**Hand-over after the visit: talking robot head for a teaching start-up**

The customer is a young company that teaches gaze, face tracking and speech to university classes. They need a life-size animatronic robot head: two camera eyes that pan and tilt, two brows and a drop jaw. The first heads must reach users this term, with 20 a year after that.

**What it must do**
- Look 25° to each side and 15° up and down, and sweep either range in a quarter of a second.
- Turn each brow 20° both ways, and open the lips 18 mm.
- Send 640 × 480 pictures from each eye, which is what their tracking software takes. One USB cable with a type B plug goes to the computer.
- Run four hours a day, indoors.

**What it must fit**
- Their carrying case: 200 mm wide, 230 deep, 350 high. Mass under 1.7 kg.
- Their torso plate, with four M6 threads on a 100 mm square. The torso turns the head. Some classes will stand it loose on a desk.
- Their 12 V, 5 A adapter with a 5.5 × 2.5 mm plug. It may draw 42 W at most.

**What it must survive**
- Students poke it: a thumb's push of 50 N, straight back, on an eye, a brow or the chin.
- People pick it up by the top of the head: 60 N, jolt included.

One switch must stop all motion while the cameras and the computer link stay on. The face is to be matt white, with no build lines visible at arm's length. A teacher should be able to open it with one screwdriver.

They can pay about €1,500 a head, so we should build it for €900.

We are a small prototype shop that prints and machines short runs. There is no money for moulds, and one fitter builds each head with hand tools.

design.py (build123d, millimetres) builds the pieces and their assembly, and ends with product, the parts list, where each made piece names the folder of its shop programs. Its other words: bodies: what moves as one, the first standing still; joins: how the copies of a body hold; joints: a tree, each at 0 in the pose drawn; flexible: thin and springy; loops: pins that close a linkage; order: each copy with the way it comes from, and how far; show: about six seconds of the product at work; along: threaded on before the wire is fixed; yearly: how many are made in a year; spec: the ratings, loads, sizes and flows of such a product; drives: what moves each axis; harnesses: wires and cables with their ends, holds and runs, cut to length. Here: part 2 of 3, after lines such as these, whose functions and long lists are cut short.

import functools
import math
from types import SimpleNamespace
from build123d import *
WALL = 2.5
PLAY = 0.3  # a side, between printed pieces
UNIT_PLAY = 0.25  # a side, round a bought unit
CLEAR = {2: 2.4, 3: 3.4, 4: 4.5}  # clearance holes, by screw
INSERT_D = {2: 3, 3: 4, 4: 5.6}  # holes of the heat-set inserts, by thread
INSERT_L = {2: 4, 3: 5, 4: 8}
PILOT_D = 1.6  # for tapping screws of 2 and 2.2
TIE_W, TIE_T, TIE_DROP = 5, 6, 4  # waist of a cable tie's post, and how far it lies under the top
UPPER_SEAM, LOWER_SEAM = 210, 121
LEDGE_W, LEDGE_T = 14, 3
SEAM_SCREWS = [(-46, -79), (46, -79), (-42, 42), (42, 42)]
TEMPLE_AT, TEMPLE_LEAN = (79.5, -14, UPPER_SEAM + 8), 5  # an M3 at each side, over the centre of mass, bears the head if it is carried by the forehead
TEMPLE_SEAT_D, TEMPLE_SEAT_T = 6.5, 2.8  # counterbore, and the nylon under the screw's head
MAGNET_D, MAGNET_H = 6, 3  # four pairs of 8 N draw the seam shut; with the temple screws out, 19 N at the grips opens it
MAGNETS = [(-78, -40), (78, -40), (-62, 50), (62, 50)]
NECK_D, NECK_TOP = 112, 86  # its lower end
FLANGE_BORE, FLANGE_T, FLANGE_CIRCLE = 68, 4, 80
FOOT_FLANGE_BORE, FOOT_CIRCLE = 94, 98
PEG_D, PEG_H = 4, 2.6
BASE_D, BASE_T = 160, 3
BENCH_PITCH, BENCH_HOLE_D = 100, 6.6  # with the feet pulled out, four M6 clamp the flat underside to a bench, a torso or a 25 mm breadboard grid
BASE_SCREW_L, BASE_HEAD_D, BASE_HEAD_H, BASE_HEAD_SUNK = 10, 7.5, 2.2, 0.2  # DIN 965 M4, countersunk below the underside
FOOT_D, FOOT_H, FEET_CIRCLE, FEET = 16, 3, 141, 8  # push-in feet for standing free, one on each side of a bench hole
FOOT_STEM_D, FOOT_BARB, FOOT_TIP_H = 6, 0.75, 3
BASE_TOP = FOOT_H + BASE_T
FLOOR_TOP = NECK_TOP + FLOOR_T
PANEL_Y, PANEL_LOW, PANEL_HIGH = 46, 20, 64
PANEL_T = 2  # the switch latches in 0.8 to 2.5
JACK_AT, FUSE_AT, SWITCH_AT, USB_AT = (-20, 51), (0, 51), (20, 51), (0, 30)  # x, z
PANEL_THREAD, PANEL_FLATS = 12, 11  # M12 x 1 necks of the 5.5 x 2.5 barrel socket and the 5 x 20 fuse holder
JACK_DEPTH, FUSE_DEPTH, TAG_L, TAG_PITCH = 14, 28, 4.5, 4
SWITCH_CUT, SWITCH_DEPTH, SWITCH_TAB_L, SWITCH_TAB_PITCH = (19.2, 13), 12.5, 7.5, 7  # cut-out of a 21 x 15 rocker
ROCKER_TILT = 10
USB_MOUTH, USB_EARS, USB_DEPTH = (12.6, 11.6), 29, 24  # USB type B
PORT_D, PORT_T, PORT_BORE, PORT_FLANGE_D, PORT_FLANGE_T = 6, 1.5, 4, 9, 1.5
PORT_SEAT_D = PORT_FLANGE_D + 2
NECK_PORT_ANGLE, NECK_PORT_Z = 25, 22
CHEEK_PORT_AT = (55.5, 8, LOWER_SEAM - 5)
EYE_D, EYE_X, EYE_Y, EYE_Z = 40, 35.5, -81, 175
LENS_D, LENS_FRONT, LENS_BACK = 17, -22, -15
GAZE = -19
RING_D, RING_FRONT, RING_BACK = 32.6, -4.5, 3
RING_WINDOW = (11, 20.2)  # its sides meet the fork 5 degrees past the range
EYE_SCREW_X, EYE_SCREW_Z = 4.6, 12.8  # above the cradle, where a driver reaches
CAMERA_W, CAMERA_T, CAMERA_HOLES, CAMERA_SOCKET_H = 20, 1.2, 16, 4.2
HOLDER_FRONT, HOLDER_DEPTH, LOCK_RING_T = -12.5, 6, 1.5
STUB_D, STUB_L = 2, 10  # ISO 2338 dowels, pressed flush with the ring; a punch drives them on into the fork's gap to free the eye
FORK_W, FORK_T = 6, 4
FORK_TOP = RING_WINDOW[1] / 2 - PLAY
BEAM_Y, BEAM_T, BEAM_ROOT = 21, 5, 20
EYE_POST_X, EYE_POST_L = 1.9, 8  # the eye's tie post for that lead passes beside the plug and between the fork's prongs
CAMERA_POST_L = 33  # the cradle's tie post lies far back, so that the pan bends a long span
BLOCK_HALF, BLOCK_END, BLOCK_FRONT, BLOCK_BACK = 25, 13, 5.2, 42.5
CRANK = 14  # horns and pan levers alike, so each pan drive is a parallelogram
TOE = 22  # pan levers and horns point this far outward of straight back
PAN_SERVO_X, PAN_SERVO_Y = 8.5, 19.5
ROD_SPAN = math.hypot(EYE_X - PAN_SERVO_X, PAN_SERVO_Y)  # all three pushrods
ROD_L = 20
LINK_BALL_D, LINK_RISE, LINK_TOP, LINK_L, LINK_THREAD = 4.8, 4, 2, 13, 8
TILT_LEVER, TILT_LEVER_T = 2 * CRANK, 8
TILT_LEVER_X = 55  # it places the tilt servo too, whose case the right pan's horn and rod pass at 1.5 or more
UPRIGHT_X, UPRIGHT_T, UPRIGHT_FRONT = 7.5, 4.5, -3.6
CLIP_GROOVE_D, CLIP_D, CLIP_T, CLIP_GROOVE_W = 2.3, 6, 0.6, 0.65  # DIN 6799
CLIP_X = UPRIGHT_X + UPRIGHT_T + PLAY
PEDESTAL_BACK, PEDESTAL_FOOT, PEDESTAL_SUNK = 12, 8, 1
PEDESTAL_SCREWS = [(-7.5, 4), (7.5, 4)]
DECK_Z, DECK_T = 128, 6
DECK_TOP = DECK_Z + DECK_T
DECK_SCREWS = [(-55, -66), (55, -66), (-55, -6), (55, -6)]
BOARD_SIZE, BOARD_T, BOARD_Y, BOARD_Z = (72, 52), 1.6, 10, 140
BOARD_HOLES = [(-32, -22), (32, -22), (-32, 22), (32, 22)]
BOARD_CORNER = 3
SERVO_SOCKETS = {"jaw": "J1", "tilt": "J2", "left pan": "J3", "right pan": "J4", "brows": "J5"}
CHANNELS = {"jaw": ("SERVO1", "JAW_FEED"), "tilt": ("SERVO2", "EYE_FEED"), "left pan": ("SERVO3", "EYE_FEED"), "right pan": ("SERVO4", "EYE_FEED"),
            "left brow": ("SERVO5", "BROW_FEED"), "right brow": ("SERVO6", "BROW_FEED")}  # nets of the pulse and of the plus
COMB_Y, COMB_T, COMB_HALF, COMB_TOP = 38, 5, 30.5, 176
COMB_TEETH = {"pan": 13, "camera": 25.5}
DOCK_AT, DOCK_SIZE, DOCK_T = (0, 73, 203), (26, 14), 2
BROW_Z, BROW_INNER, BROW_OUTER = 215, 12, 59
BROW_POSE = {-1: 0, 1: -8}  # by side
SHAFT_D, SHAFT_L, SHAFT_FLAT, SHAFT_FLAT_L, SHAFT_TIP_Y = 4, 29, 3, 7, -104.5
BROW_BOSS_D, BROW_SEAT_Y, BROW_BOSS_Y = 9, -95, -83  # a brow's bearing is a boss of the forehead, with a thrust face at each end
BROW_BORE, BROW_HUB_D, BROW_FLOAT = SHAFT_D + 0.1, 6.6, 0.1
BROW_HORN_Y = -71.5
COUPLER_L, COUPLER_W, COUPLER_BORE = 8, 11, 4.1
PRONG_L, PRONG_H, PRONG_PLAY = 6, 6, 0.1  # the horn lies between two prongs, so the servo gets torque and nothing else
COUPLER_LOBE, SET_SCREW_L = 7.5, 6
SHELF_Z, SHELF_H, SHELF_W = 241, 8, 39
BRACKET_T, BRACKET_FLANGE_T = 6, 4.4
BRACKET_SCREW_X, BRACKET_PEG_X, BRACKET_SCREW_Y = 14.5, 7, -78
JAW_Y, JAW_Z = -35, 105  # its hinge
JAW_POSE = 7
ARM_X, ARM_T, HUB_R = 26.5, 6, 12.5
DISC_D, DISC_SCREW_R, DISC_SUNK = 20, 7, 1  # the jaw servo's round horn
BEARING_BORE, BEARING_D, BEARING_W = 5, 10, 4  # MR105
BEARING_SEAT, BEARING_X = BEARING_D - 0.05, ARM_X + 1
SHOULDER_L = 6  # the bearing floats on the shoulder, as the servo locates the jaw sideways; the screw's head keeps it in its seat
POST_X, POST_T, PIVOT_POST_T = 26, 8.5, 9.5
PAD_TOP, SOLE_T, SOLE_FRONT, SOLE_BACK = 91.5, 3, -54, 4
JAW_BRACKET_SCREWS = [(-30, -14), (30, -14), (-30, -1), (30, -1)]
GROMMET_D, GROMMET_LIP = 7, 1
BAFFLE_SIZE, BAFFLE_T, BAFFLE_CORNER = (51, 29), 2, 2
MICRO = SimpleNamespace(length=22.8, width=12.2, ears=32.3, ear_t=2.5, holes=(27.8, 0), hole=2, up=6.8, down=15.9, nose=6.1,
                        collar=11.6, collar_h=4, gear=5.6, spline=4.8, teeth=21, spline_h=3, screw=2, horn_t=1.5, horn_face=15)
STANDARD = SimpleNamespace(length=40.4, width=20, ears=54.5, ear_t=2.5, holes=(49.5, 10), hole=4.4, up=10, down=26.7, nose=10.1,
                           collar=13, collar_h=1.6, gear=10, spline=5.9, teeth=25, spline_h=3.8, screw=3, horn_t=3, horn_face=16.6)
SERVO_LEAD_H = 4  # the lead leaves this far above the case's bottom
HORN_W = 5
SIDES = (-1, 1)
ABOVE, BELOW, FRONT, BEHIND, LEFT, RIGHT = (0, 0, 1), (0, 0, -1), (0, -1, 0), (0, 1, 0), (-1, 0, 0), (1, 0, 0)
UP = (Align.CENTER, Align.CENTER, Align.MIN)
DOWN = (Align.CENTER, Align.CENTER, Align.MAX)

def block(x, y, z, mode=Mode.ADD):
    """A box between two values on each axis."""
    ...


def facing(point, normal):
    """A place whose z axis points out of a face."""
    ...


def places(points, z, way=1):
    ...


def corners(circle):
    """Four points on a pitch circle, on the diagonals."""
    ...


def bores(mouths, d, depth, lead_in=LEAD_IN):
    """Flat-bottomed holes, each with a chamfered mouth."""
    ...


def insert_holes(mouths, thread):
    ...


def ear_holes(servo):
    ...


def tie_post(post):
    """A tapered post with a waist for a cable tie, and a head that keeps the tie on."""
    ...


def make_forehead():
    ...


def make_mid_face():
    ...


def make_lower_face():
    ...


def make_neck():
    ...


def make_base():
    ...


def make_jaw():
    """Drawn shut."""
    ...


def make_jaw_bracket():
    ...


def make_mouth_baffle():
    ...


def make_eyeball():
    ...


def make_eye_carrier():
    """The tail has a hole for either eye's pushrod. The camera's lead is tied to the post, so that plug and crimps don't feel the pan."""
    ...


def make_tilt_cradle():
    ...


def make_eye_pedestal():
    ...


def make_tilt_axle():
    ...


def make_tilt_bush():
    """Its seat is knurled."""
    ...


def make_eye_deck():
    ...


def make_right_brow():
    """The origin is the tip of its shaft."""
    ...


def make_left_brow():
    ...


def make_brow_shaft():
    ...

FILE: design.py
def make_brow_coupler():
    """A fork on the brow's shaft, and the collar that keeps it in. z = 0 faces the forehead's boss."""
    with BuildPart() as coupler:
        with BuildSketch():
            with Locations((0, -COUPLER_LOBE)):
                RectangleRounded(COUPLER_W, COUPLER_LOBE + CRANK + PRONG_L / 2, 1.5, align=(Align.CENTER, Align.MIN))
        extrude(amount=-COUPLER_L - PRONG_H)
        block((-COUPLER_W, COUPLER_W), (-COUPLER_LOBE, CRANK - PRONG_L / 2), (-COUPLER_L - PRONG_H, -COUPLER_L), Mode.SUBTRACT)
        with BuildSketch(Plane.XZ):  # the horn's slot
            with Locations((0, -COUPLER_L - PRONG_H)):
                Rectangle(HORN_W + 2 * PRONG_PLAY, 8)
        extrude(amount=-2 * CRANK, mode=Mode.SUBTRACT)
        chamfer(coupler.edges().filter_by(Axis.Y).group_by(Axis.Z)[0].sort_by(Axis.X)[1:3], 0.8)
        bores(places([(0, 0)], 0), COUPLER_BORE, COUPLER_L)
        insert_holes([SET_SCREW], 3)
    return coupler.part


def make_brow_bracket():
    """In its servo's frame: z points forward and y up."""
    top, reach = SHELF_Z - BROW_Z, BROW_HORN_Y + MICRO.horn_face - BRACKET_SCREW_Y
    near, far = MICRO.nose + UNIT_PLAY, MICRO.nose - MICRO.length - UNIT_PLAY
    width = (far - 6, BRACKET_SCREW_X + 4)
    with BuildPart() as bracket:
        block((width[0], width[1] + 6), (-4, top), (-BRACKET_T, 0))
        block(width, (top - BRACKET_FLANGE_T, top), (0, reach + 4.5))
        fillet(bracket.edges().filter_by(Axis.Y).group_by(Axis.Z)[-1], 4)
        block((far, near), (-top, MICRO.width / 2 + UNIT_PLAY), (-BRACKET_T, 0), Mode.SUBTRACT)
        add(tie_post(BROW_POST))
        bores(places(ear_holes(MICRO), 0), PILOT_D, BRACKET_T, 0.3)
        bores([facing((side * BRACKET_SCREW_X, top, reach), (0, 1, 0)) for side in SIDES], CLEAR[3], BRACKET_FLANGE_T)
        bores([facing((side * BRACKET_PEG_X, top, reach), (0, 1, 0)) for side in SIDES], PEG_D + 2 * PLAY, BRACKET_FLANGE_T)
    return bracket.part


def make_controller():
    with BuildPart() as board:
        with BuildSketch():
            RectangleRounded(*BOARD_SIZE, BOARD_CORNER)
            with Locations(*BOARD_HOLES):
                Circle(1.6, mode=Mode.SUBTRACT)
        extrude(amount=BOARD_T)
    return board.part


# ---------------------------------------------------------------- bought units

def make_servo_case(servo):
    middle = servo.nose - servo.length / 2
    with BuildPart() as case:
        with BuildSketch(Plane.XY.offset(-servo.down)):
            with Locations((middle, 0)):
                RectangleRounded(servo.length, servo.width, servo.width * 0.05)
        extrude(amount=servo.up + servo.down)
        for z in (servo.up - 0.14 * (servo.up + servo.down), 0.25 * servo.up - 0.75 * servo.down):  # seams of lid and floor
            with BuildSketch(Plane.XY.offset(z)):
                with Locations((middle, 0)):
                    Rectangle(servo.length + 1, servo.width + 1)
                    Rectangle(servo.length - 0.5, servo.width - 0.5, mode=Mode.SUBTRACT)
            extrude(amount=0.25, mode=Mode.SUBTRACT)
        with BuildSketch():
            with Locations((middle, 0)):
                RectangleRounded(servo.ears, servo.width, servo.width * 0.08)
            with Locations(*ear_holes(servo)):
                Circle(servo.hole / 2, mode=Mode.SUBTRACT)
        extrude(amount=servo.ear_t)
        with BuildSketch(Plane.XY.offset(servo.up)):
            Circle(servo.collar / 2)
            with Locations((-servo.collar / 2 - servo.gear * 0.15, 0)):
                Circle(servo.gear / 2)
        extrude(amount=servo.collar_h)
        with Locations((0, 0, servo.up + servo.collar_h)):
            Hole(servo.spline / 2 + 0.05, 2)
    return case.part


def spline(servo, play=0):
    with BuildSketch() as star:
        Polygon(*[Vector(servo.spline / 2 + play - 0.25 * (k % 2), 0).rotate(Axis.Z, k * 180 / servo.teeth) for k in range(2 * servo.teeth)], align=None)
    return star.sketch


def make_servo_output(servo):
    collar_top = servo.up + servo.collar_h
    with BuildPart() as output:
        with Locations((0, 0, collar_top + 0.4)):
            Cylinder(servo.spline / 2, 2.4, align=DOWN)
        with BuildSketch(Plane.XY.offset(collar_top)):
            add(spline(servo, -0.02))
        extrude(amount=servo.spline_h)
        with Locations((0, 0, collar_top + servo.spline_h)):
            Hole(servo.screw / 2, servo.spline_h + 1)
    return output.part


def make_horn(servo, outline, holes, hole_d):
    low = servo.up + servo.collar_h + 0.5
    with BuildPart() as horn:
        with BuildSketch(Plane.XY.offset(servo.horn_face)):
            add(outline)
            with Locations(*holes):
                Circle(hole_d / 2, mode=Mode.SUBTRACT)
        extrude(amount=-servo.horn_t)
        with Locations((0, 0, low)):
            Cylinder(servo.spline / 2 + 1.2, servo.horn_face - low, align=UP)
        with BuildSketch(Plane.XY.offset(low)):
            add(spline(servo))
        extrude(amount=servo.spline_h - 0.5, mode=Mode.SUBTRACT)
        with Locations((0, 0, servo.horn_face)):
            Hole(servo.screw / 2 + 0.1)
    return horn.part


def make_arm_horn():
    return make_horn(MICRO, Pos(-CRANK / 2, 0) * SlotCenterToCenter(CRANK, HORN_W), [(-CRANK, 0)], 2.1)


def make_double_horn():
    return make_horn(MICRO, SlotCenterToCenter(2 * CRANK, HORN_W), [(side * CRANK, 0) for side in SIDES], 2.1)


def make_round_horn():
    return make_horn(STANDARD, Circle(DISC_D / 2), PolarLocations(DISC_SCREW_R, 4).locations, 3)


def make_lead_grommet():
    with BuildPart() as grommet:
        with Locations((0, 0, 0), (0, 0, -PORT_T - PORT_FLANGE_T)):
            Cylinder(PORT_FLANGE_D / 2, PORT_FLANGE_T, align=UP)
        fillet(grommet.edges(), 0.4 * PORT_FLANGE_T)
        Cylinder(PORT_D / 2, PORT_T, align=DOWN)
        Hole(PORT_BORE / 2)
    return grommet.part


def make_servo_grommet():
    # The screw clamps a brass eyelet inside the rubber, drawn as one with it
    with BuildPart() as grommet:
        Cylinder(STANDARD.hole / 2, STANDARD.ear_t + 2 * GROMMET_LIP, align=UP)
        with Locations((0, 0, 0), (0, 0, STANDARD.ear_t + GROMMET_LIP)):
            Cylinder(GROMMET_D / 2, GROMMET_LIP, align=UP)
        Hole(1.55)
    return grommet.part


def make_link_eye():
    with BuildPart() as eye:
        Cylinder(3.75, 3)
        with Locations(facing((LINK_L, 0, 0), (1, 0, 0))):
            Cylinder(2, LINK_L - 3, align=DOWN)
            Cylinder(1, LINK_THREAD, align=DOWN, mode=Mode.SUBTRACT)
        Sphere(LINK_BALL_D / 2 + 0.04, mode=Mode.SUBTRACT)
    return eye.part


def make_link_ball():
    with BuildPart() as ball:
        Sphere(LINK_BALL_D / 2)
        Box(LINK_BALL_D + 1, LINK_BALL_D + 1, 2 * LINK_TOP, mode=Mode.INTERSECT)
        with Locations((0, 0, -LINK_RISE)):
            Cone(2.3, 1.45, LINK_RISE - LINK_TOP + 0.2, align=UP)
        Hole(1.03)
    return ball.part


def make_camera():
    """In its eye's frame."""
    with BuildPart() as camera:
        with BuildSketch(Plane.XZ.offset(-RING_FRONT)):
            RectangleRounded(CAMERA_W, CAMERA_W, 1.5)
            with GridLocations(CAMERA_HOLES, CAMERA_HOLES, 2, 2):
                Circle(1.1, mode=Mode.SUBTRACT)
        extrude(amount=CAMERA_T)
        with Locations(facing((0, HOLDER_FRONT, 0), FRONT)):  # M12 x 0.5 lens holder
            Cylinder(7, RING_FRONT - CAMERA_T - HOLDER_FRONT, align=DOWN)
            Cylinder(6, HOLDER_DEPTH, align=DOWN, mode=Mode.SUBTRACT)
        block((-1.6, 1.6), (RING_FRONT, RING_FRONT + CAMERA_SOCKET_H), (-3, 3))  # JST SH 4 socket
    return camera.part


def make_lens():
    rim = LENS_D / 2
    with BuildPart() as lens:
        with BuildSketch():
            with BuildLine():
                Polyline((0, LENS_FRONT + 0.8), (0, LENS_BACK + 6.5), (6, LENS_BACK + 6.5), (6, LENS_BACK), (rim, LENS_BACK), (rim, LENS_FRONT + 0.7),
                         (rim - 0.7, LENS_FRONT), (rim - 1.8, LENS_FRONT), (4, LENS_FRONT + 1.8))
                RadiusArc((4, LENS_FRONT + 1.8), (0, LENS_FRONT + 0.8), 8.5)
            make_face()
        revolve(axis=Axis.Y)
    return lens.part


def make_bearing_ring(bore, outside):
    # Balls and shields are drawn as part of the two rings
    with BuildPart() as ring:
        Cylinder(outside / 2, BEARING_W, align=UP)
        Hole(bore / 2)
        chamfer(ring.edges().filter_by(GeomType.CIRCLE), 0.15)
    return ring.part


def panel_neck(depth):
    """The threaded neck of a panel socket, with two flats and two solder tags."""
    with BuildPart() as neck:
        Cylinder(PANEL_THREAD / 2, depth, align=DOWN)
        Box(PANEL_THREAD, PANEL_FLATS, 2 * depth, mode=Mode.INTERSECT)
        with Locations((0, 0, -depth), (0, -TAG_PITCH, -depth)):
            Box(2.2, 0.4, TAG_L, align=DOWN)
    return neck.part


def make_supply_socket():
    with BuildPart() as socket:
        Cylinder(6.9, 2, align=UP)
        chamfer(socket.edges().group_by(Axis.Z)[-1], 0.5)
        add(panel_neck(JACK_DEPTH))
        with Locations((0, 0, -8)):
            Cylinder(3.15, 10, align=UP, mode=Mode.SUBTRACT)
            Cylinder(1.22, 9, align=UP)
    return socket.part


def make_fuse_holder():
    with BuildPart() as holder:
        Cylinder(7.2, 2.5, align=UP)
        Cylinder(5.5, 7, align=UP)  # screw cap
        chamfer(holder.edges().group_by(Axis.Z)[-1], 0.6)
        block((-4, 4), (-0.6, 0.6), (5.5, 7), Mode.SUBTRACT)
        add(panel_neck(FUSE_DEPTH))
    return holder.part


def make_switch_housing():
    long, wide = SWITCH_CUT
    with BuildPart() as housing:
        Box(21, 15, 2, align=UP)
        fillet(housing.edges().filter_by(Axis.Z), 1)
        chamfer(housing.faces().sort_by(Axis.Z)[-1].edges(), 0.5)
        Box(long - 0.3, wide - 0.3, SWITCH_DEPTH, align=DOWN)
        with BuildSketch(Plane.XZ):  # snap wedges
            end = long / 2 - 0.2
            Polygon((end, -PANEL_T), (end, -SWITCH_DEPTH * 0.65), (end + 0.75, -PANEL_T - 0.1), align=None)
            mirror(about=Plane.YZ)
        extrude(amount=wide * 0.22, both=True)
        with Locations((0, 0, -4.6)):
            Box(long - 2.3, wide - 1.7, 10, align=UP, mode=Mode.SUBTRACT)
        with Locations((0, 0, 1)):
            Cylinder(0.65, wide - 0.8, rotation=(90, 0, 0), mode=Mode.SUBTRACT)
        with Locations((0, 0, -SWITCH_DEPTH), (SWITCH_TAB_PITCH, 0, -SWITCH_DEPTH)):
            Box(0.8, 4.8, SWITCH_TAB_L, align=DOWN)
    return housing.part


def make_switch_rocker():
    reach = SWITCH_CUT[0] / 2 - 1.3
    tip = 0.3 + 1 + reach * math.tan(math.radians(ROCKER_TILT))
    with BuildPart() as rocker:
        with BuildSketch(Plane.XZ):
            Circle(reach)
            Polygon((0, 1.3), (-reach, tip), (-reach, -2), (reach, -2), (reach, tip), align=None, mode=Mode.INTERSECT)
        extrude(amount=SWITCH_CUT[1] / 2 - 1, both=True)
        Cylinder(0.6, SWITCH_CUT[1] - 0.9, rotation=(90, 0, 0))
    return rocker.part


def make_usb_socket():
    with BuildPart() as socket:
        with BuildSketch(Plane.XY.offset(-PANEL_T)):
            SlotCenterToCenter(USB_EARS, 9)
            with GridLocations(USB_EARS, 0, 2, 1):
                Circle(1.5, mode=Mode.SUBTRACT)
        extrude(amount=-7)
        with BuildSketch(Plane.XY.offset(-PANEL_T)):
            RectangleRounded(18, 15, 2)
        extrude(amount=PANEL_T - USB_DEPTH)
        Box(*USB_MOUTH, PANEL_T, align=DOWN)
        with BuildSketch() as mouth:
            Rectangle(8.45, 7.78)
            chamfer(mouth.vertices().group_by(Axis.Y)[-1], 1.4)
            Rectangle(5.6, 3.2, mode=Mode.SUBTRACT)
        extrude(amount=-9, mode=Mode.SUBTRACT)
    return socket.part


# ---------------------------------------------------------------- standard parts

def make_screw(d, length, head_d, head_h, key=0, point=False):
    """A socket screw if it has a key size, else a pan head with a cross recess."""
    with BuildPart() as screw:
        Cylinder(head_d / 2, head_h, align=UP)
        fillet(screw.edges().group_by(Axis.Z)[-1], head_h * (0.1 if head_h == d else 0.8 if key else 0.5))
        taper, tip = (0.8 * d, 0.1 * d) if point else (0.12 * d, 0.38 * d)
        Cylinder(d / 2, length - taper, align=DOWN)
        with Locations((0, 0, -length)):
            Cone(tip, d / 2, taper, align=UP)
        with BuildSketch(Plane.XY.offset(head_h)):
            if key:
                RegularPolygon(key / 2, 6, major_radius=False)
            else:
                Rectangle(d, d / 4)
                Rectangle(d / 4, d)
        extrude(amount=-0.55 * head_h, mode=Mode.SUBTRACT)
    return screw.part


def make_ring(bore, outside, height, align=UP):
    with BuildPart() as ring:
        Cylinder(outside / 2, height, align=align)
        Hole(bore / 2)
    return ring.part


def make_insert(thread):
    # Drawn at the size of its hole, without its knurl
    return make_ring(thread, INSERT_D[thread], INSERT_L[thread], DOWN)


def make_pin(d, length, bevel, align=UP):
    with BuildPart() as pin:
        Cylinder(d / 2, length, align=align)
        chamfer(pin.edges().filter_by(GeomType.CIRCLE), bevel)
    return pin.part


def make_set_screw():
    with BuildPart() as screw:
        add(make_pin(3, SET_SCREW_L, 0.36, DOWN))
        with BuildSketch():
            RegularPolygon(0.75, 6, major_radius=False)
        extrude(amount=-2.3, mode=Mode.SUBTRACT)
    return screw.part


def make_clip():
    with BuildPart() as clip:
        with BuildSketch():
            Circle(CLIP_D / 2)
            Circle(CLIP_GROOVE_D / 2, mode=Mode.SUBTRACT)
            Rectangle(CLIP_D, 0.85 * CLIP_GROOVE_D, align=(Align.MIN, Align.CENTER), mode=Mode.SUBTRACT)
        extrude(amount=CLIP_T)
    return clip.part


def make_nut(d, flats, height, collar=0):
    with BuildPart() as nut:
        with BuildSketch():
            RegularPolygon(flats / 2, 6, major_radius=False, rotation=30)
        extrude(amount=height)
        if collar:
            Cylinder(flats / 2 - 0.1, height + collar, align=UP)
        Hole(d / 2)
    return nut.part


def make_shoulder_screw():
    with BuildPart() as screw:
        with BuildSketch(Plane.XZ):
            Polygon((0, -8), (1.6, -8), (2, -7.6), (2, -2), (1.5, -2), (1.5, 0), (BEARING_BORE / 2, 0), (BEARING_BORE / 2, SHOULDER_L),
                    (4.5, SHOULDER_L), (4.5, SHOULDER_L + 3.6), (4.1, SHOULDER_L + 4), (0, SHOULDER_L + 4), align=None)
        revolve()
        with BuildSketch(Plane.XY.offset(SHOULDER_L + 4)):
            RegularPolygon(1.25, 6, major_radius=False)
        extrude(amount=-2, mode=Mode.SUBTRACT)
    return screw.part


def make_base_screw():
    """z = 0 is the flat top of its head."""
    rim, shank = BASE_HEAD_D / 2, 2
    with BuildPart() as screw:
        with BuildSketch(Plane.XZ):
            Polygon((0, -BASE_SCREW_L), (shank - 0.4, -BASE_SCREW_L), (shank, 0.4 - BASE_SCREW_L), (shank, -BASE_HEAD_H),
                    (rim, rim - shank - BASE_HEAD_H), (rim, 0), (0, 0), align=None)
        revolve()
        with BuildSketch():
            Rectangle(4, 1)
            Rectangle(1, 4)
        extrude(amount=-2, mode=Mode.SUBTRACT)
    return screw.part


def make_foot():
    """Its barbed stem snaps through the base."""
    with BuildPart() as foot:
        Cone(0.42 * FOOT_D, FOOT_D / 2, FOOT_H, align=DOWN)
        Cylinder(FOOT_STEM_D / 2, BASE_T, align=UP)
        with Locations((0, 0, BASE_T)):
            Cone(FOOT_STEM_D / 2 + FOOT_BARB, FOOT_STEM_D / 2 - FOOT_BARB, FOOT_TIP_H, align=UP)
    return foot.part


# ---------------------------------------------------------------- where things stand

def frame(origin, x, z):
    return Plane(origin=origin, x_dir=x, z_dir=z).location


def lifted(spots, rise):
    return [spot * Pos(0, 0, rise) for spot in spots]


def point(place, x=0, y=0, z=0):
    return (place * Pos(x, y, z)).position


def way(place, x=0, y=0, z=0):
    return point(place, x, y, z) - place.position


def post(foot, along, away, length, thick=TIE_T):
    """A tie post. The lead lies along the face that starts at foot; the post's body lies away from it."""
    return SimpleNamespace(root=frame(foot, Vector(away).cross(Vector(along)), along), length=length, thick=thick)


CRADLE = Pos(0, EYE_Y, EYE_Z)
EYES = [CRADLE * Pos(side * EYE_X, 0, 0) * Rot(0, 0, GAZE) for side in SIDES]
PAN_SERVOS = [CRADLE * frame((side * PAN_SERVO_X, PAN_SERVO_Y, 0), (0, -1, 0), (0, 0, -1)) for side in SIDES]
TILT_SERVO = CRADLE * frame((TILT_LEVER_X - MICRO.horn_face, TILT_LEVER + CRANK, -ROD_SPAN), (0, 1, 0), (1, 0, 0))
BROW_SERVOS = [frame((side * EYE_X, BROW_HORN_Y + MICRO.horn_face, BROW_Z), (1, 0, 0), (0, -1, 0)) for side in SIDES]
MICRO_SERVOS = [*PAN_SERVOS, TILT_SERVO, *BROW_SERVOS]
EYE_HORNS = [*[servo * Rot(0, 0, side * TOE - GAZE) for side, servo in zip(SIDES, PAN_SERVOS)], TILT_SERVO]
COUPLERS = [servo * Rot(0, 0, -BROW_POSE[side]) * Pos(0, 0, servo.position.Y - BROW_BOSS_Y - BROW_FLOAT) for side, servo in zip(SIDES, BROW_SERVOS)]
BROW_HORNS = [servo * Rot(0, 0, -BROW_POSE[side] - 90) for side, servo in zip(SIDES, BROW_SERVOS)]
SET_SCREW = facing((0, -COUPLER_LOBE, -COUPLER_L / 2), (0, -1, 0))  # in the coupler's frame
SHELF_PEGS = [(side * EYE_X + end * BRACKET_PEG_X, BRACKET_SCREW_Y) for side in SIDES for end in SIDES]
SHELF_SCREWS = [(side * EYE_X + end * BRACKET_SCREW_X, BRACKET_SCREW_Y) for side in SIDES for end in SIDES]

# Pushrods, in the order left pan, right pan, tilt: the faces that their balls are screwed to, and their two eyes.
HORN_SEATS = [horn * Pos(-CRANK, 0, MICRO.horn_face) for horn in EYE_HORNS]
LEVER_SEATS = [*[eye * Rot(0, 0, -side * TOE) * facing((0, CRANK, -MICRO.horn_face), (0, 0, -1)) for side, eye in zip(SIDES, EYES)],
               CRADLE * facing((TILT_LEVER_X, TILT_LEVER, 0), (1, 0, 0))]
LINKS = [frame(point(seat, z=LINK_RISE), other.position - seat.position, way(seat, z=1))
         for seat, other in zip(HORN_SEATS + LEVER_SEATS, LEVER_SEATS + HORN_SEATS)]

JAW = Pos(0, JAW_Y, JAW_Z) * Rot(JAW_POSE, 0, 0) * Pos(0, -JAW_Y, -JAW_Z)
JAW_SERVO = frame((ARM_X + DISC_SUNK - STANDARD.horn_face, JAW_Y, JAW_Z), (0, -1, 0), (1, 0, 0))
JAW_HORN = JAW_SERVO * Rot(0, 0, JAW_POSE)
JAW_EARS = [JAW_SERVO * Pos(x, y, -GROMMET_LIP) for x, y in ear_holes(STANDARD)]
JAW_PIVOT = facing((-POST_X, JAW_Y, JAW_Z), (-1, 0, 0))
BAFFLE = frame((0, SOLE_FRONT, FLOOR_TOP + 0.5 + BAFFLE_SIZE[1] / 2), (1, 0, 0), (0, -1, 0))

TEMPLES = [frame((side * TEMPLE_AT[0], *TEMPLE_AT[1:]), (0, side, 0), (side, 0, 0)) * Rot(-TEMPLE_LEAN, 0, 0) for side in SIDES]
TEMPLE_SEATS = lifted(TEMPLES, TEMPLE_SEAT_T)
BENCH_HOLES = [(x * BENCH_PITCH / 2, y * BENCH_PITCH / 2) for y in SIDES for x in SIDES]
FOOT_HOLES = [(spot.position.X, spot.position.Y) for spot in PolarLocations(FEET_CIRCLE / 2, FEET, 180 / FEET)]
PEDESTAL_FEET = [(x, y + EYE_Y) for x, y in PEDESTAL_SCREWS]
BOARD_POSTS = [(x, y + BOARD_Y) for x, y in BOARD_HOLES]
JACK, FUSE, USB = (frame((x, PANEL_Y, z), (-1, 0, 0), (0, 1, 0)) for x, z in (JACK_AT, FUSE_AT, USB_AT))
SWITCH = frame((SWITCH_AT[0], PANEL_Y, SWITCH_AT[1]), (0, 0, 1), (0, 1, 0))

NECK_PORT = Rot(0, 0, NECK_PORT_ANGLE) * frame((NECK_D / 2 - (WALL - PORT_T) / 2, 0, NECK_PORT_Z), BEHIND, RIGHT)
CHEEK_PORT = frame(CHEEK_PORT_AT, BEHIND, RIGHT)

# Tie posts, each in the frame of its piece
PORT_POSTS = {name: post(point(port, 0, -PORT_SEAT_D / 2 - 0.2, -1.3), way(port, 0, 1, -3), way(port, 0, -3, -1), 15, 4.5)
              for name, port in (("neck", NECK_PORT), ("cheek", CHEEK_PORT))}
DECK_POSTS = {"supply": post((43, 23, DECK_TOP), ABOVE, LEFT, 14), "usb": post((-43, 23, DECK_TOP), ABOVE, RIGHT, 14),
              "jaw": post((-13, -30, DECK_TOP), ABOVE, BEHIND, 12), "tilt": post((25, -23, DECK_TOP), ABOVE, BEHIND, 24),
              ("brows", 0): post((0, COMB_Y, COMB_TOP), ABOVE, BEHIND, 7, COMB_T),
              **{(name, side): post((side * x, COMB_Y, COMB_TOP), ABOVE, BEHIND, 7, COMB_T) for name, x in COMB_TEETH.items() for side in SIDES}}
CRADLE_POSTS = {**{("pan", side): post((side * PAN_SERVO_X, BLOCK_BACK, FORK_TOP), BEHIND, BELOW, 11, FORK_T) for side in SIDES},
                **{("camera", side): post((side * EYE_X, BEAM_Y + BEAM_T, FORK_TOP - FORK_T), BEHIND, ABOVE, CAMERA_POST_L, FORK_T) for side in SIDES}}
EYE_POST = post((EYE_POST_X, RING_BACK, 0), BEHIND, RIGHT, EYE_POST_L, RING_WINDOW[0] / 2 - EYE_POST_X)
JAW_POST = post((PIVOT_POST_T - POST_X, SOLE_FRONT + 5, JAW_Z + 6), ABOVE, LEFT, 9)
BROW_POST = post((16, SHELF_Z - BROW_Z - 5, -BRACKET_T), (0, 0, -1), (0, 1, 0), 24, 5)

if __name__ == "__main__":
    m3_screw, m4_screw, base_screw = make_screw(3, 8, 5.6, 2.4), make_screw(4, 10, 7.6, 2.2, key=2.5), make_base_screw()
    tapping_screw, board_screw, set_screw, rod_nut = make_screw(2, 8, 3.8, 1.66, point=True), make_screw(3, 6, 5.6, 2.4), make_set_screw(), make_nut(2, 4, 1.6)
    m2_insert, m3_insert, m4_insert = make_insert(2), make_insert(3), make_insert(4)
    m3_washer, m4_washer, lock_ring = make_ring(3.2, 7, 0.5), make_ring(4.3, 9, 0.8), make_ring(12, 14, LOCK_RING_T)
    clip, stub_pin, magnet, lead_grommet = make_clip(), make_pin(STUB_D, STUB_L, 0.2), make_pin(MAGNET_D, MAGNET_H, 0.2), make_lead_grommet()
    foot, panel_nut, grommet, bush = make_foot(), make_nut(PANEL_THREAD, 14, 4.3), make_servo_grommet(), make_tilt_bush()
    micro_case, micro_output, arm_horn = make_servo_case(MICRO), make_servo_output(MICRO), make_arm_horn()
    horn_screw, long_screw, link_screw = make_screw(2, 4, 3.8, 2, key=1.5), make_screw(3, 10, 5.6, 2.4), make_screw(2, 10, 3.8, 2, key=1.5)
    deck_screw, eyeball_screw = make_screw(3, 12, 5.6, 2.4), make_screw(2.2, 13, 4.2, 1.83, point=True)
    link_eye, link_ball, link_nut, pushrod = make_link_eye(), make_link_ball(), make_nut(2, 4, 1.6, 0.6), make_pin(2, ROD_L, 0.24, DOWN)
    eyeball, carrier, camera, lens = make_eyeball(), make_eye_carrier(), make_camera(), make_lens()
    brow_bracket, coupler, shaft = make_brow_bracket(), make_brow_coupler(), make_brow_shaft()

    assembly = Compound(children=[
        Pos(0, 0, FOOT_H) * make_base(),  # Base-1
        *[spot * foot for spot in places(FOOT_HOLES, FOOT_H)],  # Foot
        *[spot * base_screw for spot in places(corners(FOOT_CIRCLE), FOOT_H + BASE_HEAD_SUNK, -1)],  # Base screw
        Location() * make_neck(),  # Neck-1
        *[spot * m4_insert for spot in places(corners(FLANGE_CIRCLE), NECK_TOP) + places(corners(FOOT_CIRCLE), BASE_TOP, -1)],  # Neck insert
        JACK * make_supply_socket(),  # Supply socket-1
        FUSE * make_fuse_holder(),  # Fuse holder-1
        *[spot * Rot(180, 0, 0) * panel_nut for spot in lifted([JACK, FUSE], -PANEL_T)],  # Panel nut
        SWITCH * make_switch_housing(),  # Stop switch-1
        SWITCH * Pos(0, 0, 1) * Rot(0, ROCKER_TILT, 0) * make_switch_rocker(),  # Stop switch rocker-1
        USB * make_usb_socket(),  # USB socket-1
        *[USB * Pos(side * USB_EARS / 2, 0) * m3_screw for side in SIDES],  # USB screw

        Location() * make_lower_face(),  # Lower face-1
        *[spot * m4_washer for spot in places(corners(FLANGE_CIRCLE), FLOOR_TOP)],  # Neck washer
        *[spot * m4_screw for spot in places(corners(FLANGE_CIRCLE), FLOOR_TOP + 0.8)],  # Neck screw
        *[spot * m3_insert for spot in places(SEAM_SCREWS, LOWER_SEAM) + places(JAW_BRACKET_SCREWS, PAD_TOP)],  # Lower face insert
        *[port * lead_grommet for port in (NECK_PORT, CHEEK_PORT)],  # Lead grommet
        Location() * make_mid_face(),  # Mid face-1
        *[spot * m3_screw for spot in places(SEAM_SCREWS, LOWER_SEAM + LEDGE_T)],  # Seam screw
        *[spot * m3_insert for spot in places(DECK_SCREWS, DECK_Z) + TEMPLES],  # Mid face insert
        Location() * make_forehead(),  # Forehead-1
        *[spot * magnet for spot in places(MAGNETS, UPPER_SEAM, -1) + places(MAGNETS, UPPER_SEAM)],  # Magnet
        *[spot * m3_insert for spot in places(SHELF_SCREWS, SHELF_Z, -1)],  # Forehead insert
        *[spot * m3_screw for spot in TEMPLE_SEATS],  # Temple screw

        Location() * make_jaw_bracket(),  # Jaw bracket-1
        *[spot * m3_washer for spot in places(JAW_BRACKET_SCREWS, PAD_TOP + SOLE_T)],  # Jaw bracket washer
        *[spot * m3_screw for spot in places(JAW_BRACKET_SCREWS, PAD_TOP + SOLE_T + 0.5)],  # Jaw bracket screw
        BAFFLE * make_mouth_baffle(),  # Mouth baffle-1
        JAW_SERVO * make_servo_case(STANDARD),  # Jaw servo-1
        JAW_HORN * make_servo_output(STANDARD),  # Jaw servo output-1
        *[spot * m3_insert for spot in JAW_EARS],  # Jaw servo insert
        *[spot * grommet for spot in JAW_EARS],  # Servo grommet
        *[spot * long_screw for spot in lifted(JAW_EARS, STANDARD.ear_t + 2 * GROMMET_LIP)],  # Jaw servo screw
        JAW_HORN * make_round_horn(),  # Round horn-1
        JAW_HORN * Pos(0, 0, STANDARD.horn_face) * make_screw(3, 5, 5.6, 2.4),  # Round horn screw-1
        JAW * make_jaw(),  # Jaw-1
        *[JAW_HORN * spot * m3_screw for spot in lifted(PolarLocations(DISC_SCREW_R, 4), STANDARD.horn_face + ARM_T - DISC_SUNK)],  # Jaw arm screw
        JAW_PIVOT * m4_insert,  # Pivot insert-1
        JAW_PIVOT * make_shoulder_screw(),  # Shoulder screw-1
        JAW_PIVOT * Pos(0, 0, BEARING_X - POST_X) * make_bearing_ring(BEARING_BORE, 7.4),  # Jaw bearing inner-1
        JAW_PIVOT * Pos(0, 0, BEARING_X - POST_X) * make_bearing_ring(7.5, BEARING_D),  # Jaw bearing outer-1

        Location() * make_eye_deck(),  # Eye deck-1
        *[spot * m3_washer for spot in places(DECK_SCREWS, DECK_TOP)],  # Deck washer
        *[spot * deck_screw for spot in places(DECK_SCREWS, DECK_TOP + 0.5)],  # Deck screw
        *[spot * m3_insert for spot in places(BOARD_POSTS, BOARD_Z)],  # Deck insert
        Pos(0, BOARD_Y, BOARD_Z) * make_controller(),  # Controller-1
        *[spot * board_screw for spot in places(BOARD_POSTS, BOARD_Z + BOARD_T)],  # Board screw
        CRADLE * make_eye_pedestal(),  # Eye pedestal-1
        *[spot * m3_insert for spot in places(PEDESTAL_FEET, DECK_TOP - PEDESTAL_SUNK, -1)],  # Pedestal insert
        *[spot * long_screw for spot in places(PEDESTAL_FEET, DECK_Z, -1)],  # Pedestal screw
        *[CRADLE * facing((side * UPRIGHT_X, 0, 0), (side, 0, 0)) * bush for side in SIDES],  # Tilt bush
        CRADLE * Rot(0, 90, 0) * make_tilt_axle(),  # Tilt axle-1

        *[CRADLE * frame((side * CLIP_X, 0, 0), BELOW, (side, 0, 0)) * clip for side in SIDES],  # Axle clip
        CRADLE * make_tilt_cradle(),  # Tilt cradle-1
        *[eye * carrier for eye in EYES],  # Eye carrier
        *[eye * facing((0, 0, end * RING_D / 2), (0, 0, -end)) * stub_pin for eye in EYES for end in SIDES],  # Stub pin
        *[eye * camera for eye in EYES],  # Camera
        *[eye * lens for eye in EYES],  # Lens
        *[eye * facing((0, HOLDER_FRONT, 0), FRONT) * lock_ring for eye in EYES],  # Lens lock ring
        *[eye * facing((end * CAMERA_HOLES / 2, RING_FRONT - CAMERA_T, end * CAMERA_HOLES / 2), (0, -1, 0)) * tapping_screw for eye in EYES for end in SIDES],  # Camera screw
        *[eye * eyeball for eye in EYES],  # Eyeball
        *[eye * facing((end * EYE_SCREW_X, RING_BACK, EYE_SCREW_Z), (0, 1, 0)) * eyeball_screw for eye in EYES for end in SIDES],  # Eyeball screw

        *[servo * micro_case for servo in MICRO_SERVOS],  # Micro servo
        *[horn * micro_output for horn in EYE_HORNS + BROW_HORNS],  # Micro servo output
        *[servo * Pos(x, y, MICRO.ear_t) * tapping_screw for servo in MICRO_SERVOS for x, y in ear_holes(MICRO)],  # Servo screw
        *[horn * arm_horn for horn in EYE_HORNS[:2] + BROW_HORNS],  # Arm horn
        TILT_SERVO * make_double_horn(),  # Double horn-1
        *[spot * horn_screw for spot in lifted(EYE_HORNS + BROW_HORNS, MICRO.horn_face)],  # Horn screw
        *[link * link_eye for link in LINKS],  # Link eye
        *[link * link_ball for link in LINKS],  # Link ball
        *[spot * link_screw for spot in lifted(LINKS, LINK_TOP)],  # Link screw
        *[spot * Rot(180, 0, 0) * link_nut for spot in lifted(HORN_SEATS, -MICRO.horn_t)],  # Link nut
        *[seat * m2_insert for seat in LEVER_SEATS],  # Lever insert
        *[link * facing(((ROD_SPAN + ROD_L) / 2, 0, 0), (1, 0, 0)) * pushrod for link in LINKS[:3]],  # Pushrod
        *[link * facing((LINK_L, 0, 0), (1, 0, 0)) * rod_nut for link in LINKS],  # Rod nut

        *[servo * brow_bracket for servo in BROW_SERVOS],  # Brow bracket
        *[spot * long_screw for spot in places(SHELF_SCREWS, SHELF_Z - BRACKET_FLANGE_T, -1)],  # Brow bracket screw
        *[spot * coupler for spot in COUPLERS],  # Brow coupler
        *[spot * SET_SCREW * m3_insert for spot in COUPLERS],  # Coupler insert
        *[spot * SET_SCREW * Pos(0, 0, SHAFT_FLAT - SHAFT_D / 2 + SET_SCREW_L - COUPLER_LOBE) * set_screw for spot in COUPLERS],  # Set screw
        *[spot * Rot(0, 0, 180) * shaft for spot in lifted(COUPLERS, BROW_BOSS_Y + BROW_FLOAT - SHAFT_TIP_Y - SHAFT_L)],  # Brow shaft
        Pos(-EYE_X, SHAFT_TIP_Y, BROW_Z) * Rot(0, BROW_POSE[-1], 0) * make_left_brow(),  # Left brow-1
        Pos(EYE_X, SHAFT_TIP_Y, BROW_Z) * Rot(0, BROW_POSE[1], 0) * make_right_brow(),  # Right brow-1
    ])


# ---------------------------------------------------------------- the product

HANDS = ("left", "right")
MICRO_NAME = "hobby servo micro 13 g, metal gears, 0.18 N m"
STANDARD_NAME = "hobby servo standard 55 g, metal gears, 1 N m"
SWITCH_NAME = "red snap-in rocker switch 21 x 15 for a 2.5 mm panel, on-off, 10 A"
LINK_NAME = "swivel ball link M2, 4.8 mm ball"
BEARING_NAME = "ball bearing MR105ZZ 5 x 10 x 4"
HORNS = {1: "Arm horn-1", 2: "Arm horn-2", 3: "Double horn-1", 4: "Arm horn-3", 5: "Arm horn-4"}  # by micro servo


def copies(name, *numbers):
    return [f"{name}-{n}" for n in numbers]


def every(name, count):
    return copies(name, *range(1, count + 1))


def pair(name, n):
    return copies(name, 2 * n - 1, 2 * n)


def put(names, side=None, travel=20):
    step = {"put": [names] if isinstance(names, str) else names}
    return step if side is None else {**step, "from": side, "travel": travel}


def sintered(folder):
    return {"folder": folder, "material": "PA12", "finish": "#e9e7e1 plastic"}  # matt white nylon, without a filament's lines


def printed(folder):
    return {"folder": folder, "material": "ABS", "finish": "#4a4c50 plastic"}


def bought(name, material, finish, grams, *threads):
    return {"bought": name, "material": material, "finish": finish, "grams": grams, **({"threads": threads} if threads else {})}


def thread(d, pitch, start, end, male=False):
    return {"male": male, "d": d, "pitch": pitch, "from": start, "to": end}


def output_thread(servo, pitch):
    top = servo.up + servo.collar_h + servo.spline_h
    return thread(servo.screw, pitch, (0, 0, top), (0, 0, top - servo.spline_h - 1))


def hinge(name, on, moves, at, axis, span=None):
    return {"name": name, "type": "hinge", "on": on, "moves": moves, "at": at, "axis": axis, **({"range": span} if span else {})}


def servo_steps(n, *path):
    """A micro servo goes into its window by a path that spares its lead, is screwed down, centred, and takes its horn."""
    out = way(MICRO_SERVOS[n - 1], z=1)
    return [{"put": [f"Micro servo-{n}", f"Micro servo output-{n}"], "path": path}, put(pair("Servo screw", n), out), put(HORNS[n], out), put(f"Horn screw-{n}", out)]


def eye_steps(n):
    ahead = way(EYES[n - 1], y=-1)
    lens = {"group": f"lens {n}", "steps": [put(f"Lens-{n}"), put(f"Lens lock ring-{n}", -ahead)]}
    return [{"group": f"eye {n}", "steps": [put(f"Eye carrier-{n}"), put(f"Lever insert-{n}", BELOW), put(f"Camera-{n}", ahead),
                                            put(pair("Camera screw", n), ahead), lens, put(f"@lens {n}", ahead)]},
            put(f"@eye {n}", FRONT, 30), put(f"Stub pin-{2 * n - 1}", BELOW), put(f"Stub pin-{2 * n}", ABOVE),
            put(f"Eyeball-{n}", ahead, 35), put(pair("Eyeball screw", n), -ahead)]


def pushrod_steps(n):
    along, out = way(LINKS[n - 1], x=1), way(LINKS[n - 1], z=1)
    return [{"group": f"pushrod {n}", "steps": [put(f"Pushrod-{n}"), put(f"Rod nut-{n}", -along), put(f"Rod nut-{n + 3}", along),
                                                put([f"Link eye-{n}", f"Link ball-{n}"], -along), put([f"Link eye-{n + 3}", f"Link ball-{n + 3}"], along)]},
            put(f"@pushrod {n}", out, 30), put(copies("Link screw", n, n + 3), out), put(f"Link nut-{n}", -out, 3)]


def brow_steps(n):
    """The brow is pushed home, and the coupler clamped against a 0.2 feeler; the horn then enters its prongs from behind."""
    under = way(COUPLERS[n - 1], y=-1)
    return [{"group": f"brow fork {n}", "steps": [put(f"Brow coupler-{n}"), put(f"Coupler insert-{n}", under)]}, put(f"@brow fork {n}", BELOW, 30),
            {"group": f"brow {n}", "steps": [put(f"{HANDS[n - 1].title()} brow-1"), put(f"Brow shaft-{n}", BEHIND)]},
            put(f"@brow {n}", FRONT, 30), put(f"Set screw-{n}", under),
            {"group": f"brow drive {n}", "steps": [put(f"Brow bracket-{n}"), *servo_steps(n + 3, (0, 0, -20))]},
            {"put": [f"@brow drive {n}"], "path": [under * 3, (0, 18, 0), (0, 0, -35)]}, put(pair("Brow bracket screw", n), BELOW)]


def rod_end(n):
    return [f"Link ball-{n}", f"Link screw-{n}"]


CRANKS = [(1, "left pan", "cradle", "left eye"), (2, "right pan", "cradle", "right eye"), (3, "tilt", "head", "cradle")]  # copy, name, stands on, pushes

# Rails, all from an outside adapter of 12 V 5 A through the barrel jack and the T 4 A fuse. A diode in each of the two feeds
# blocks a reversed plug, and any adapter of 9 to 24 V does no harm.
#   VDRIVE  12 V, 1.3 A with all six servos at rated torque and 3.3 A with all stalled; the stop switch cuts it. White wire, to J6.3.
#     BANK1 5.5 V from a 4 A converter with soft start, 3.6 A at stall: the jaw (J1) and the brows (J5), each behind a resetting fuse of 1.5 A.
#     BANK2 5.5 V from a second one, 2.7 A at stall: tilt (J2) and pans (J3, J4), behind a third such fuse. A stalled servo still gets 5.1 V.
#   VIN     12 V, 0.2 A, unswitched. Red wire, to J6.1. Its diode and 100 uF bridge 2 ms, against 0.3 ms of inrush when the stop is released.
#     +5V   0.35 A from a 2 A converter of its own: microcontroller, hub and cameras.
# Each servo holds its own driver and potentiometer; its three-wire lead is cut to length and crimped into a polarised housing.
# Each kind of lead has a housing of its own size: jaw XH 3, tilt XH 4, pans PH 3, cameras PH 4 (J8, J9), host PH 5 (J7), brows PH 6.
# There are no brakes and no fans.

PLUGGED = "Board screw-4"  # leads come in with their modules, and are plugged and tied to the deck once the controller is fast


def tie(host, post, sense=1, bundle=2.6, place=Location(), **more):
    """sense: 1 if the run goes toward the post's head."""
    root = place * post.root
    return {"tie": host, "at": point(root, 0, -bundle / 2 - 0.2, post.length - TIE_DROP), "along": way(root, z=sense), **more}


def board_end(ref, after=PLUGGED, **more):
    return {"board": "Controller-1", "ref": ref, "after": after, **more}


def post_tie(name, bundle=2.6):
    return tie("Eye deck-1", DECK_POSTS[name], bundle=bundle, after=PLUGGED)


def comb_tie(name, side, bundle=2.6):
    return tie("Eye deck-1", DECK_POSTS[name, side], -1, bundle, after=PLUGGED)


def tags(on, place, depth, second):
    # A shrink sleeve covers each soldered tag
    one, two = point(place, z=-depth), point(place, *second, -depth)
    return {"on": on, "by": "solder", "at": (one + two) / 2, "out": FRONT, "pins": {"1": one, "2": two}}


def outlet(copy, place, servo=MICRO):
    return {"on": copy, "by": "lead", "at": point(place, servo.nose, 0, SERVO_LEAD_H - servo.down), "out": way(place, x=1), "row": way(place, y=1), "pitch": 1.1}


def servo_wires(name, start, end, amps=0.35):
    """Pulse, plus and minus. start, end: the name of an end, and the first of its three pins."""
    return [[net, f"{start[0]}.{start[1] + k}", f"{end[0]}.{end[1] + k}", f"AWG26 flex {colour}", load]
            for k, (net, colour, load) in enumerate(zip([*CHANNELS[name], "GND"], ("white", "red", "black"), (0.01, amps, amps)))]


def servo_lead(name, copy, place, after, holds, run, servo=MICRO, amps=0.35, **plug):
    return {"name": f"{name.capitalize()} servo lead", "after": after, "holds": holds,
            "ends": {"servo": outlet(copy, place, servo), "board": board_end(SERVO_SOCKETS[name], **plug)},
            "runs": [{"via": ["servo", *run, "board"], "cover": "bonded"}], "wires": servo_wires(name, ("servo", 1), ("board", 1), amps)}


def pan_lead(n, side):
    x = side * PAN_SERVO_X
    holds = {"cradle": tie("Tilt cradle-1", CRADLE_POSTS["pan", side], place=CRADLE), "comb": comb_tie("pan", side)}
    run = [56, point(CRADLE, x, 6.5, 17), point(CRADLE, x, 13.5, 22), point(CRADLE, x, 33.5, 19), "cradle", 90, (x, -5, 194), (side * COMB_TEETH["pan"], 22, 200), "comb", 32]
    return servo_lead(f"{HANDS[n - 1]} pan", f"Micro servo-{n}", PAN_SERVOS[n - 1], f"Horn screw-{n}", holds, run, keyed=f"sleeve marked {HANDS[n - 1]}")


def camera_lead(n, side):
    eye = EYES[n - 1]
    socket = {"on": f"Camera-{n}", "by": "JST SH 4", "at": point(eye, y=RING_FRONT + CAMERA_SOCKET_H), "out": way(eye, y=1), "row": ABOVE}
    return {"name": f"{HANDS[n - 1].title()} camera lead", "after": f"Camera screw-{2 * n}",
            "ends": {"camera": socket, "board": board_end(f"J{7 + n}", keyed=f"sleeve marked {HANDS[n - 1]}")},
            "holds": {"eye": tie(f"Eye carrier-{n}", EYE_POST, bundle=2, place=eye),
                      "cradle": tie("Tilt cradle-1", CRADLE_POSTS["camera", side], bundle=2.2, place=CRADLE, after=f"Eyeball-{n}"),
                      "comb": comb_tie("camera", side)},
            "runs": [{"via": ["camera", 5, "eye", 51, "cradle", 100, (side * 34, -2, 190), (side * 28, 22, 208), "comb", 32, "board"], "cover": "twisted"}],
            "wires": [[net, f"camera.{pin}", f"board.{pin}", f"AWG30 silicone {colour}", amps]
                      for pin, (net, colour, amps) in enumerate([("+5V", "red", 0.12), (f"CAM{n}_D-", "white", 0.01), (f"CAM{n}_D+", "green", 0.01), ("GND", "black", 0.12)], 1)]}


SUPPLY_LEAD = {
    "name": "Supply", "after": "Neck screw-4",
    "ends": {"jack": tags("Supply socket-1", JACK, JACK_DEPTH + TAG_L, (0, -TAG_PITCH)),
             "fuse": tags("Fuse holder-1", FUSE, FUSE_DEPTH + TAG_L, (0, -TAG_PITCH)),
             "switch": tags("Stop switch-1", SWITCH, SWITCH_DEPTH + SWITCH_TAB_L, (SWITCH_TAB_PITCH, 0)),
             "board": board_end("J6", fitted_in_place=True)},
    "holds": {"fork": {"at": (4, -8, 30), "along": BELOW},
              "neck": tie("Neck-1", PORT_POSTS["neck"], -1, 3.4),
              "cheek": tie("Lower face-1", PORT_POSTS["cheek"], 1, 3.4),
              "deck": post_tie("supply", 3.4)},
    "runs": [["jack", 55, (-16, 5, 48), "fork"], ["fuse", 31, "fork"], ["switch", 55, (17, 5, 52), "fork"],
             {"via": ["fork", 62, (10, 2, 13), (26, 12, 20), "neck"], "cover": "twisted"},
             {"via": ["neck", 150, point(NECK_PORT, z=-5), point(NECK_PORT, z=4), (70, 21, 48), (78, 14, 80), (81, 9, 110), point(CHEEK_PORT, 0, 1, 19),
                      point(CHEEK_PORT, z=3), point(CHEEK_PORT, z=-5), "cheek"], "cover": "twisted", "dressed": True},
             {"via": ["cheek", 42, (37, 13, 121), (41, 21, 125), (45, 23, 132), "deck", 58, (43, 22, 171), (33, 14, 173), "board"], "cover": "twisted"}],
    "wires": [["ADAPTER", "jack.1", "fuse.1", "AWG22 red", 1.5], ["VIN", "fuse.2", "switch.1", "AWG22 red", 1.5], ["VIN", "switch.1", "board.1", "AWG22 red", 0.2],
              ["VDRIVE", "switch.2", "board.3", "AWG22 white", 1.3], ["GND", "jack.2", "board.2", "AWG22 black", 1.5]],
}

USB_LEAD = {
    "name": "USB lead", "after": "Neck screw-4",
    "ends": {"socket": {"on": "USB socket-1", "by": "mould", "at": point(USB, z=-USB_DEPTH), "out": FRONT}, "board": board_end("J7")},
    "holds": {"deck": post_tie("usb", 3)},
    "runs": [["socket", 187, (-14, 2, 30), (-34, 8, 45), (-26, 18, 68), (-9, 20, 88), (-26, 22, 108), (-43, 24, 124), "deck", 140, (-48, 27, 170), (-36, 16, 186), "board"]],
    "cables": [{"kind": "4x0.08 screened USB cable", "d": 3, "from": "socket", "to": "board",
                "cores": [[net, str(pin), str(pin), colour, 0.01] for pin, (net, colour) in enumerate([("VBUS", "red"), ("HOST_D-", "white"), ("HOST_D+", "green"), ("GND", "black")], 1)]}],
}

# Both brow servos share one latching plug, which one hand pulls at the open seam; the lead lets the forehead lift 120.
BROW_LEAD = {
    "name": "Brow lead", "after": "Brow bracket screw-4",
    "ends": {**{hand: outlet(f"Micro servo-{n + 3}", BROW_SERVOS[n - 1]) for n, hand in enumerate(HANDS, 1)},
             "plug": {"on": "Mid face-1", "by": "JST SM 6", "at": DOCK_AT, "out": ABOVE, "row": RIGHT, "mates": "Brow extension.dock", "after": "@forehead"}},
    "holds": {**{f"{hand} tie": tie(f"Brow bracket-{n}", BROW_POST, place=BROW_SERVOS[n - 1]) for n, hand in enumerate(HANDS, 1)},
              "fork": {"at": (10, 5, 262), "along": (0, 1, 1)}},
    "runs": [*[{"via": [hand, 30, f"{hand} tie", length, "fork"], "cover": "bonded"} for hand, length in zip(HANDS, (60, 70))],
             {"via": ["fork", 125, (4, 28, 280), (0, 58, 262), "plug"], "cover": "braid"}],
    "wires": [wire for hand, pin in zip(HANDS, (1, 4)) for wire in servo_wires(f"{hand} brow", (hand, 1), ("plug", pin))],
}

BROW_EXTENSION = {
    "name": "Brow extension", "after": PLUGGED,
    "ends": {"dock": {"on": "Mid face-1", "by": "JST SM 6", "at": DOCK_AT, "out": BELOW, "row": RIGHT, "mates": "Brow lead.plug"}, "board": board_end(SERVO_SOCKETS["brows"])},
    "holds": {"comb": comb_tie("brows", 0, 3.4)},
    "runs": [["dock", 70, (0, 64, 178), (0, 46, 194), "comb", 32, "board"]],
    "wires": [wire for hand, pin in zip(HANDS, (1, 4)) for wire in servo_wires(f"{hand} brow", ("dock", pin), ("board", pin))],
}

HARNESSES = [
    SUPPLY_LEAD, USB_LEAD, BROW_LEAD, BROW_EXTENSION,
    servo_lead("jaw", "Jaw servo-1", JAW_SERVO, "Jaw servo screw-4", {"bracket": tie("Jaw bracket-1", JAW_POST), "deck": post_tie("jaw")},
               [15, "bracket", 45, "deck", 60, (-18, -20, 166)], STANDARD, 0.7),
    servo_lead("tilt", "Micro servo-3", TILT_SERVO, "Board screw-4", {"deck": post_tie("tilt")}, [18, "deck", 50, (25, -16, 168)]),
    *[lead(n, side) for lead in (pan_lead, camera_lead) for n, side in enumerate(SIDES, 1)],
]

product = {
    "name": "Animatronic expressive robot head",
    "yearly": 20,
    "pieces": {
        "Forehead": sintered("forehead"),
        "Mid face": sintered("mid_face"),
        "Lower face": sintered("lower_face"),
        "Neck": sintered("neck"),
        "Jaw": sintered("jaw"),
        "Eyeball": sintered("eyeball"),
        "Left brow": sintered("left_brow"),
        "Right brow": sintered("right_brow"),
        "Eye deck": printed("eye_deck"),
        "Eye pedestal": printed("eye_pedestal"),
        "Tilt cradle": printed("tilt_cradle"),
        "Eye carrier": printed("eye_carrier"),
        "Brow bracket": printed("brow_bracket"),
        "Brow coupler": printed("brow_coupler"),
        "Jaw bracket": printed("jaw_bracket"),
        "Brow shaft": {"folder": "brow_shaft", "material": "stainless steel 303", "finish": "stainless steel"},
        "Tilt axle": {"folder": "tilt_axle", "material": "stainless steel 303", "finish": "stainless steel"},
        "Tilt bush": {"folder": "tilt_bush", "material": "brass C360", "finish": "brass"},
        "Mouth baffle": {"folder": "mouth_baffle", "material": "ABS", "finish": "black plastic"},
        "Base": {"folder": "base", "material": "mild steel S235", "finish": "dark grey paint"},
        "Controller": {"folder": "controller", "material": "FR4", "finish": "green plastic"},
        "Micro servo": bought(MICRO_NAME, "pa6, glass-filled", "#1d3a9c plastic", 12.7),
        "Micro servo output": bought(MICRO_NAME, "brass", "brass", 0.69, output_thread(MICRO, 0.4)),
        "Jaw servo": bought(STANDARD_NAME, "pa6, glass-filled", "black plastic", 53.8),
        "Jaw servo output": bought(STANDARD_NAME, "brass", "brass", 1.2, output_thread(STANDARD, 0.5)),
        # The plastic horns' small holes are drilled out to 2.1 for their screws
        "Arm horn": bought("single-arm horn 14 mm, 21-tooth spline", "pom", "white plastic", 0.3),
        "Double horn": bought("double-arm horn 2 x 14 mm, 21-tooth spline", "pom", "white plastic", 0.4),
        "Round horn": bought("round horn 20 mm, 25-tooth spline, 4 x M3", "aluminium", "aluminium", 2.6,
                             *[thread(3, 0.5, point(hole, z=STANDARD.horn_face), point(hole, z=STANDARD.horn_face - STANDARD.horn_t))
                               for hole in PolarLocations(DISC_SCREW_R, 4)]),
        "Lead grommet": {**bought("rubber grommet for a 6 mm hole, 6 x 4, 1.5 mm panel", "rubber", "black rubber", 0.23), "flexible": True},
        "Servo grommet": bought("mounting grommet with brass eyelet, M3", "rubber", "black rubber", 0.2),
        "Link eye": bought(LINK_NAME, "pa6", "black plastic", 0.2, thread(2, 0.4, (LINK_L, 0, 0), (LINK_L - LINK_THREAD, 0, 0))),
        "Link ball": bought(LINK_NAME, "brass", "brass", 0.5),
        "Pushrod": {"bought": f"ROD M2x{ROD_L}"},
        "Camera": bought("USB camera module 20 x 20, 640 x 480, 5 V 0.6 W, M12 holder", "FR4", "#16301f plastic", 3,
                         thread(12, 0.5, (0, HOLDER_FRONT, 0), (0, HOLDER_FRONT + HOLDER_DEPTH, 0))),
        "Lens lock ring": bought("lens lock ring M12 x 0.5", "aluminium", "black paint", 0.2, thread(12, 0.5, (0, 0, 0), (0, 0, LOCK_RING_T))),
        "Lens": bought("M12 x 0.5 camera lens, 4 mm", "aluminium and glass", "black plastic", 5,
                       thread(12, 0.5, (0, LENS_BACK, 0), (0, LENS_BACK + 6.5, 0), male=True)),
        "Jaw bearing inner": bought(BEARING_NAME, "bearing steel", "steel", 0.5),
        "Jaw bearing outer": bought(BEARING_NAME, "bearing steel", "steel", 0.8),
        "Shoulder screw": bought("shoulder screw 5 x 6, M4, 12.9", "alloy steel 12.9", "blackened steel", 3.4, thread(4, 0.7, (0, 0, -2), (0, 0, -8), male=True)),
        "Supply socket": bought("two-tag DC barrel jack 5.5 x 2.5 for a 12 mm hole, 24 V 5 A", "pa6, glass-filled", "black plastic", 2.6,
                                thread(PANEL_THREAD, 1, (0, 0, 0), (0, 0, -JACK_DEPTH), male=True)),
        "Fuse holder": bought("panel fuse holder M12 with screw cap and fuse 5 x 20, T 4 A", "pa66", "black plastic", 6,
                              thread(PANEL_THREAD, 1, (0, 0, 0), (0, 0, -FUSE_DEPTH), male=True)),
        "Panel nut": bought("panel nut M12 x 1", "brass, nickel-plated", "nickel", 2, thread(PANEL_THREAD, 1, (0, 0, 0), (0, 0, 4.3))),
        "Stop switch": bought(SWITCH_NAME, "pa66", "black plastic", 3),
        "Stop switch rocker": bought(SWITCH_NAME, "pa66", "red plastic", 1),
        "USB socket": bought("USB-B panel socket with lead, M3 ears", "pvc", "black plastic", 9,
                             *[thread(3, 0.5, (side * USB_EARS / 2, 0, -WALL), (side * USB_EARS / 2, 0, -WALL - 7)) for side in SIDES]),
        "Stub pin": {"bought": f"ISO2338 {STUB_D}x{STUB_L}"},
        "Magnet": {"bought": f"MAGNET {MAGNET_D}x{MAGNET_H}"},
        "Foot": bought(f"push-in rubber foot {FOOT_D} x {FOOT_H} for a {FOOT_STEM_D} mm hole, {BASE_T} mm panel", "rubber", "black rubber", 0.8),
        "Base screw": bought(f"countersunk screw DIN 965 M4 x {BASE_SCREW_L}", "steel", "zinc steel", 1.1,
                             thread(4, 0.7, (0, 0, -BASE_HEAD_H), (0, 0, -BASE_SCREW_L), male=True)),
        "Axle clip": {"bought": f"DIN6799 {CLIP_GROOVE_D}"},
        "Lever insert": {"bought": "INSERT M2x4"},
        # Every machine screw on a moving link, and the shoulder screw, is bought with a nylon locking patch
        "Link screw": {"bought": "ISO4762 M2x10"},
        "Link nut": {"bought": "ISO10511 M2"},
        "Horn screw": {"bought": "ISO4762 M2x4"},
        "Round horn screw": {"bought": "ISO7045 M3x5"},
        "Board screw": {"bought": "ISO7045 M3x6"},
        "Set screw": {"bought": f"ISO4026 M3x{SET_SCREW_L}"},
        "Rod nut": {"bought": "ISO4032 M2"},
        "Deck screw": {"bought": "ISO7045 M3x12"},
        "Eyeball screw": {"bought": "TAPPING 2.2x13"},
        "Deck washer": {"bought": "ISO7089 M3"},
        "Jaw bracket washer": {"bought": "ISO7089 M3"},
        "Neck washer": {"bought": "ISO7089 M4"},
        "Neck screw": {"bought": "ISO7380 M4x10"},
        **{name: {"bought": "TAPPING 2x8"} for name in ("Servo screw", "Camera screw")},
        **{name: {"bought": "ISO7045 M3x10"} for name in ("Jaw servo screw", "Pedestal screw", "Brow bracket screw")},
        **{f"{name} screw": {"bought": "ISO7045 M3x8"} for name in ("USB", "Seam", "Temple", "Jaw bracket", "Jaw arm")},
        **{f"{name} insert": {"bought": "INSERT M3x5"} for name in ("Lower face", "Mid face", "Forehead", "Jaw servo", "Deck", "Pedestal", "Coupler")},
        **{f"{name} insert": bought("knurled heat-set insert M4 x 8 for a 5.6 mm hole", "brass", "brass", 0.9, thread(4, 0.7, (0, 0, 0), (0, 0, -INSERT_L[4])))
           for name in ("Neck", "Pivot")},
    },
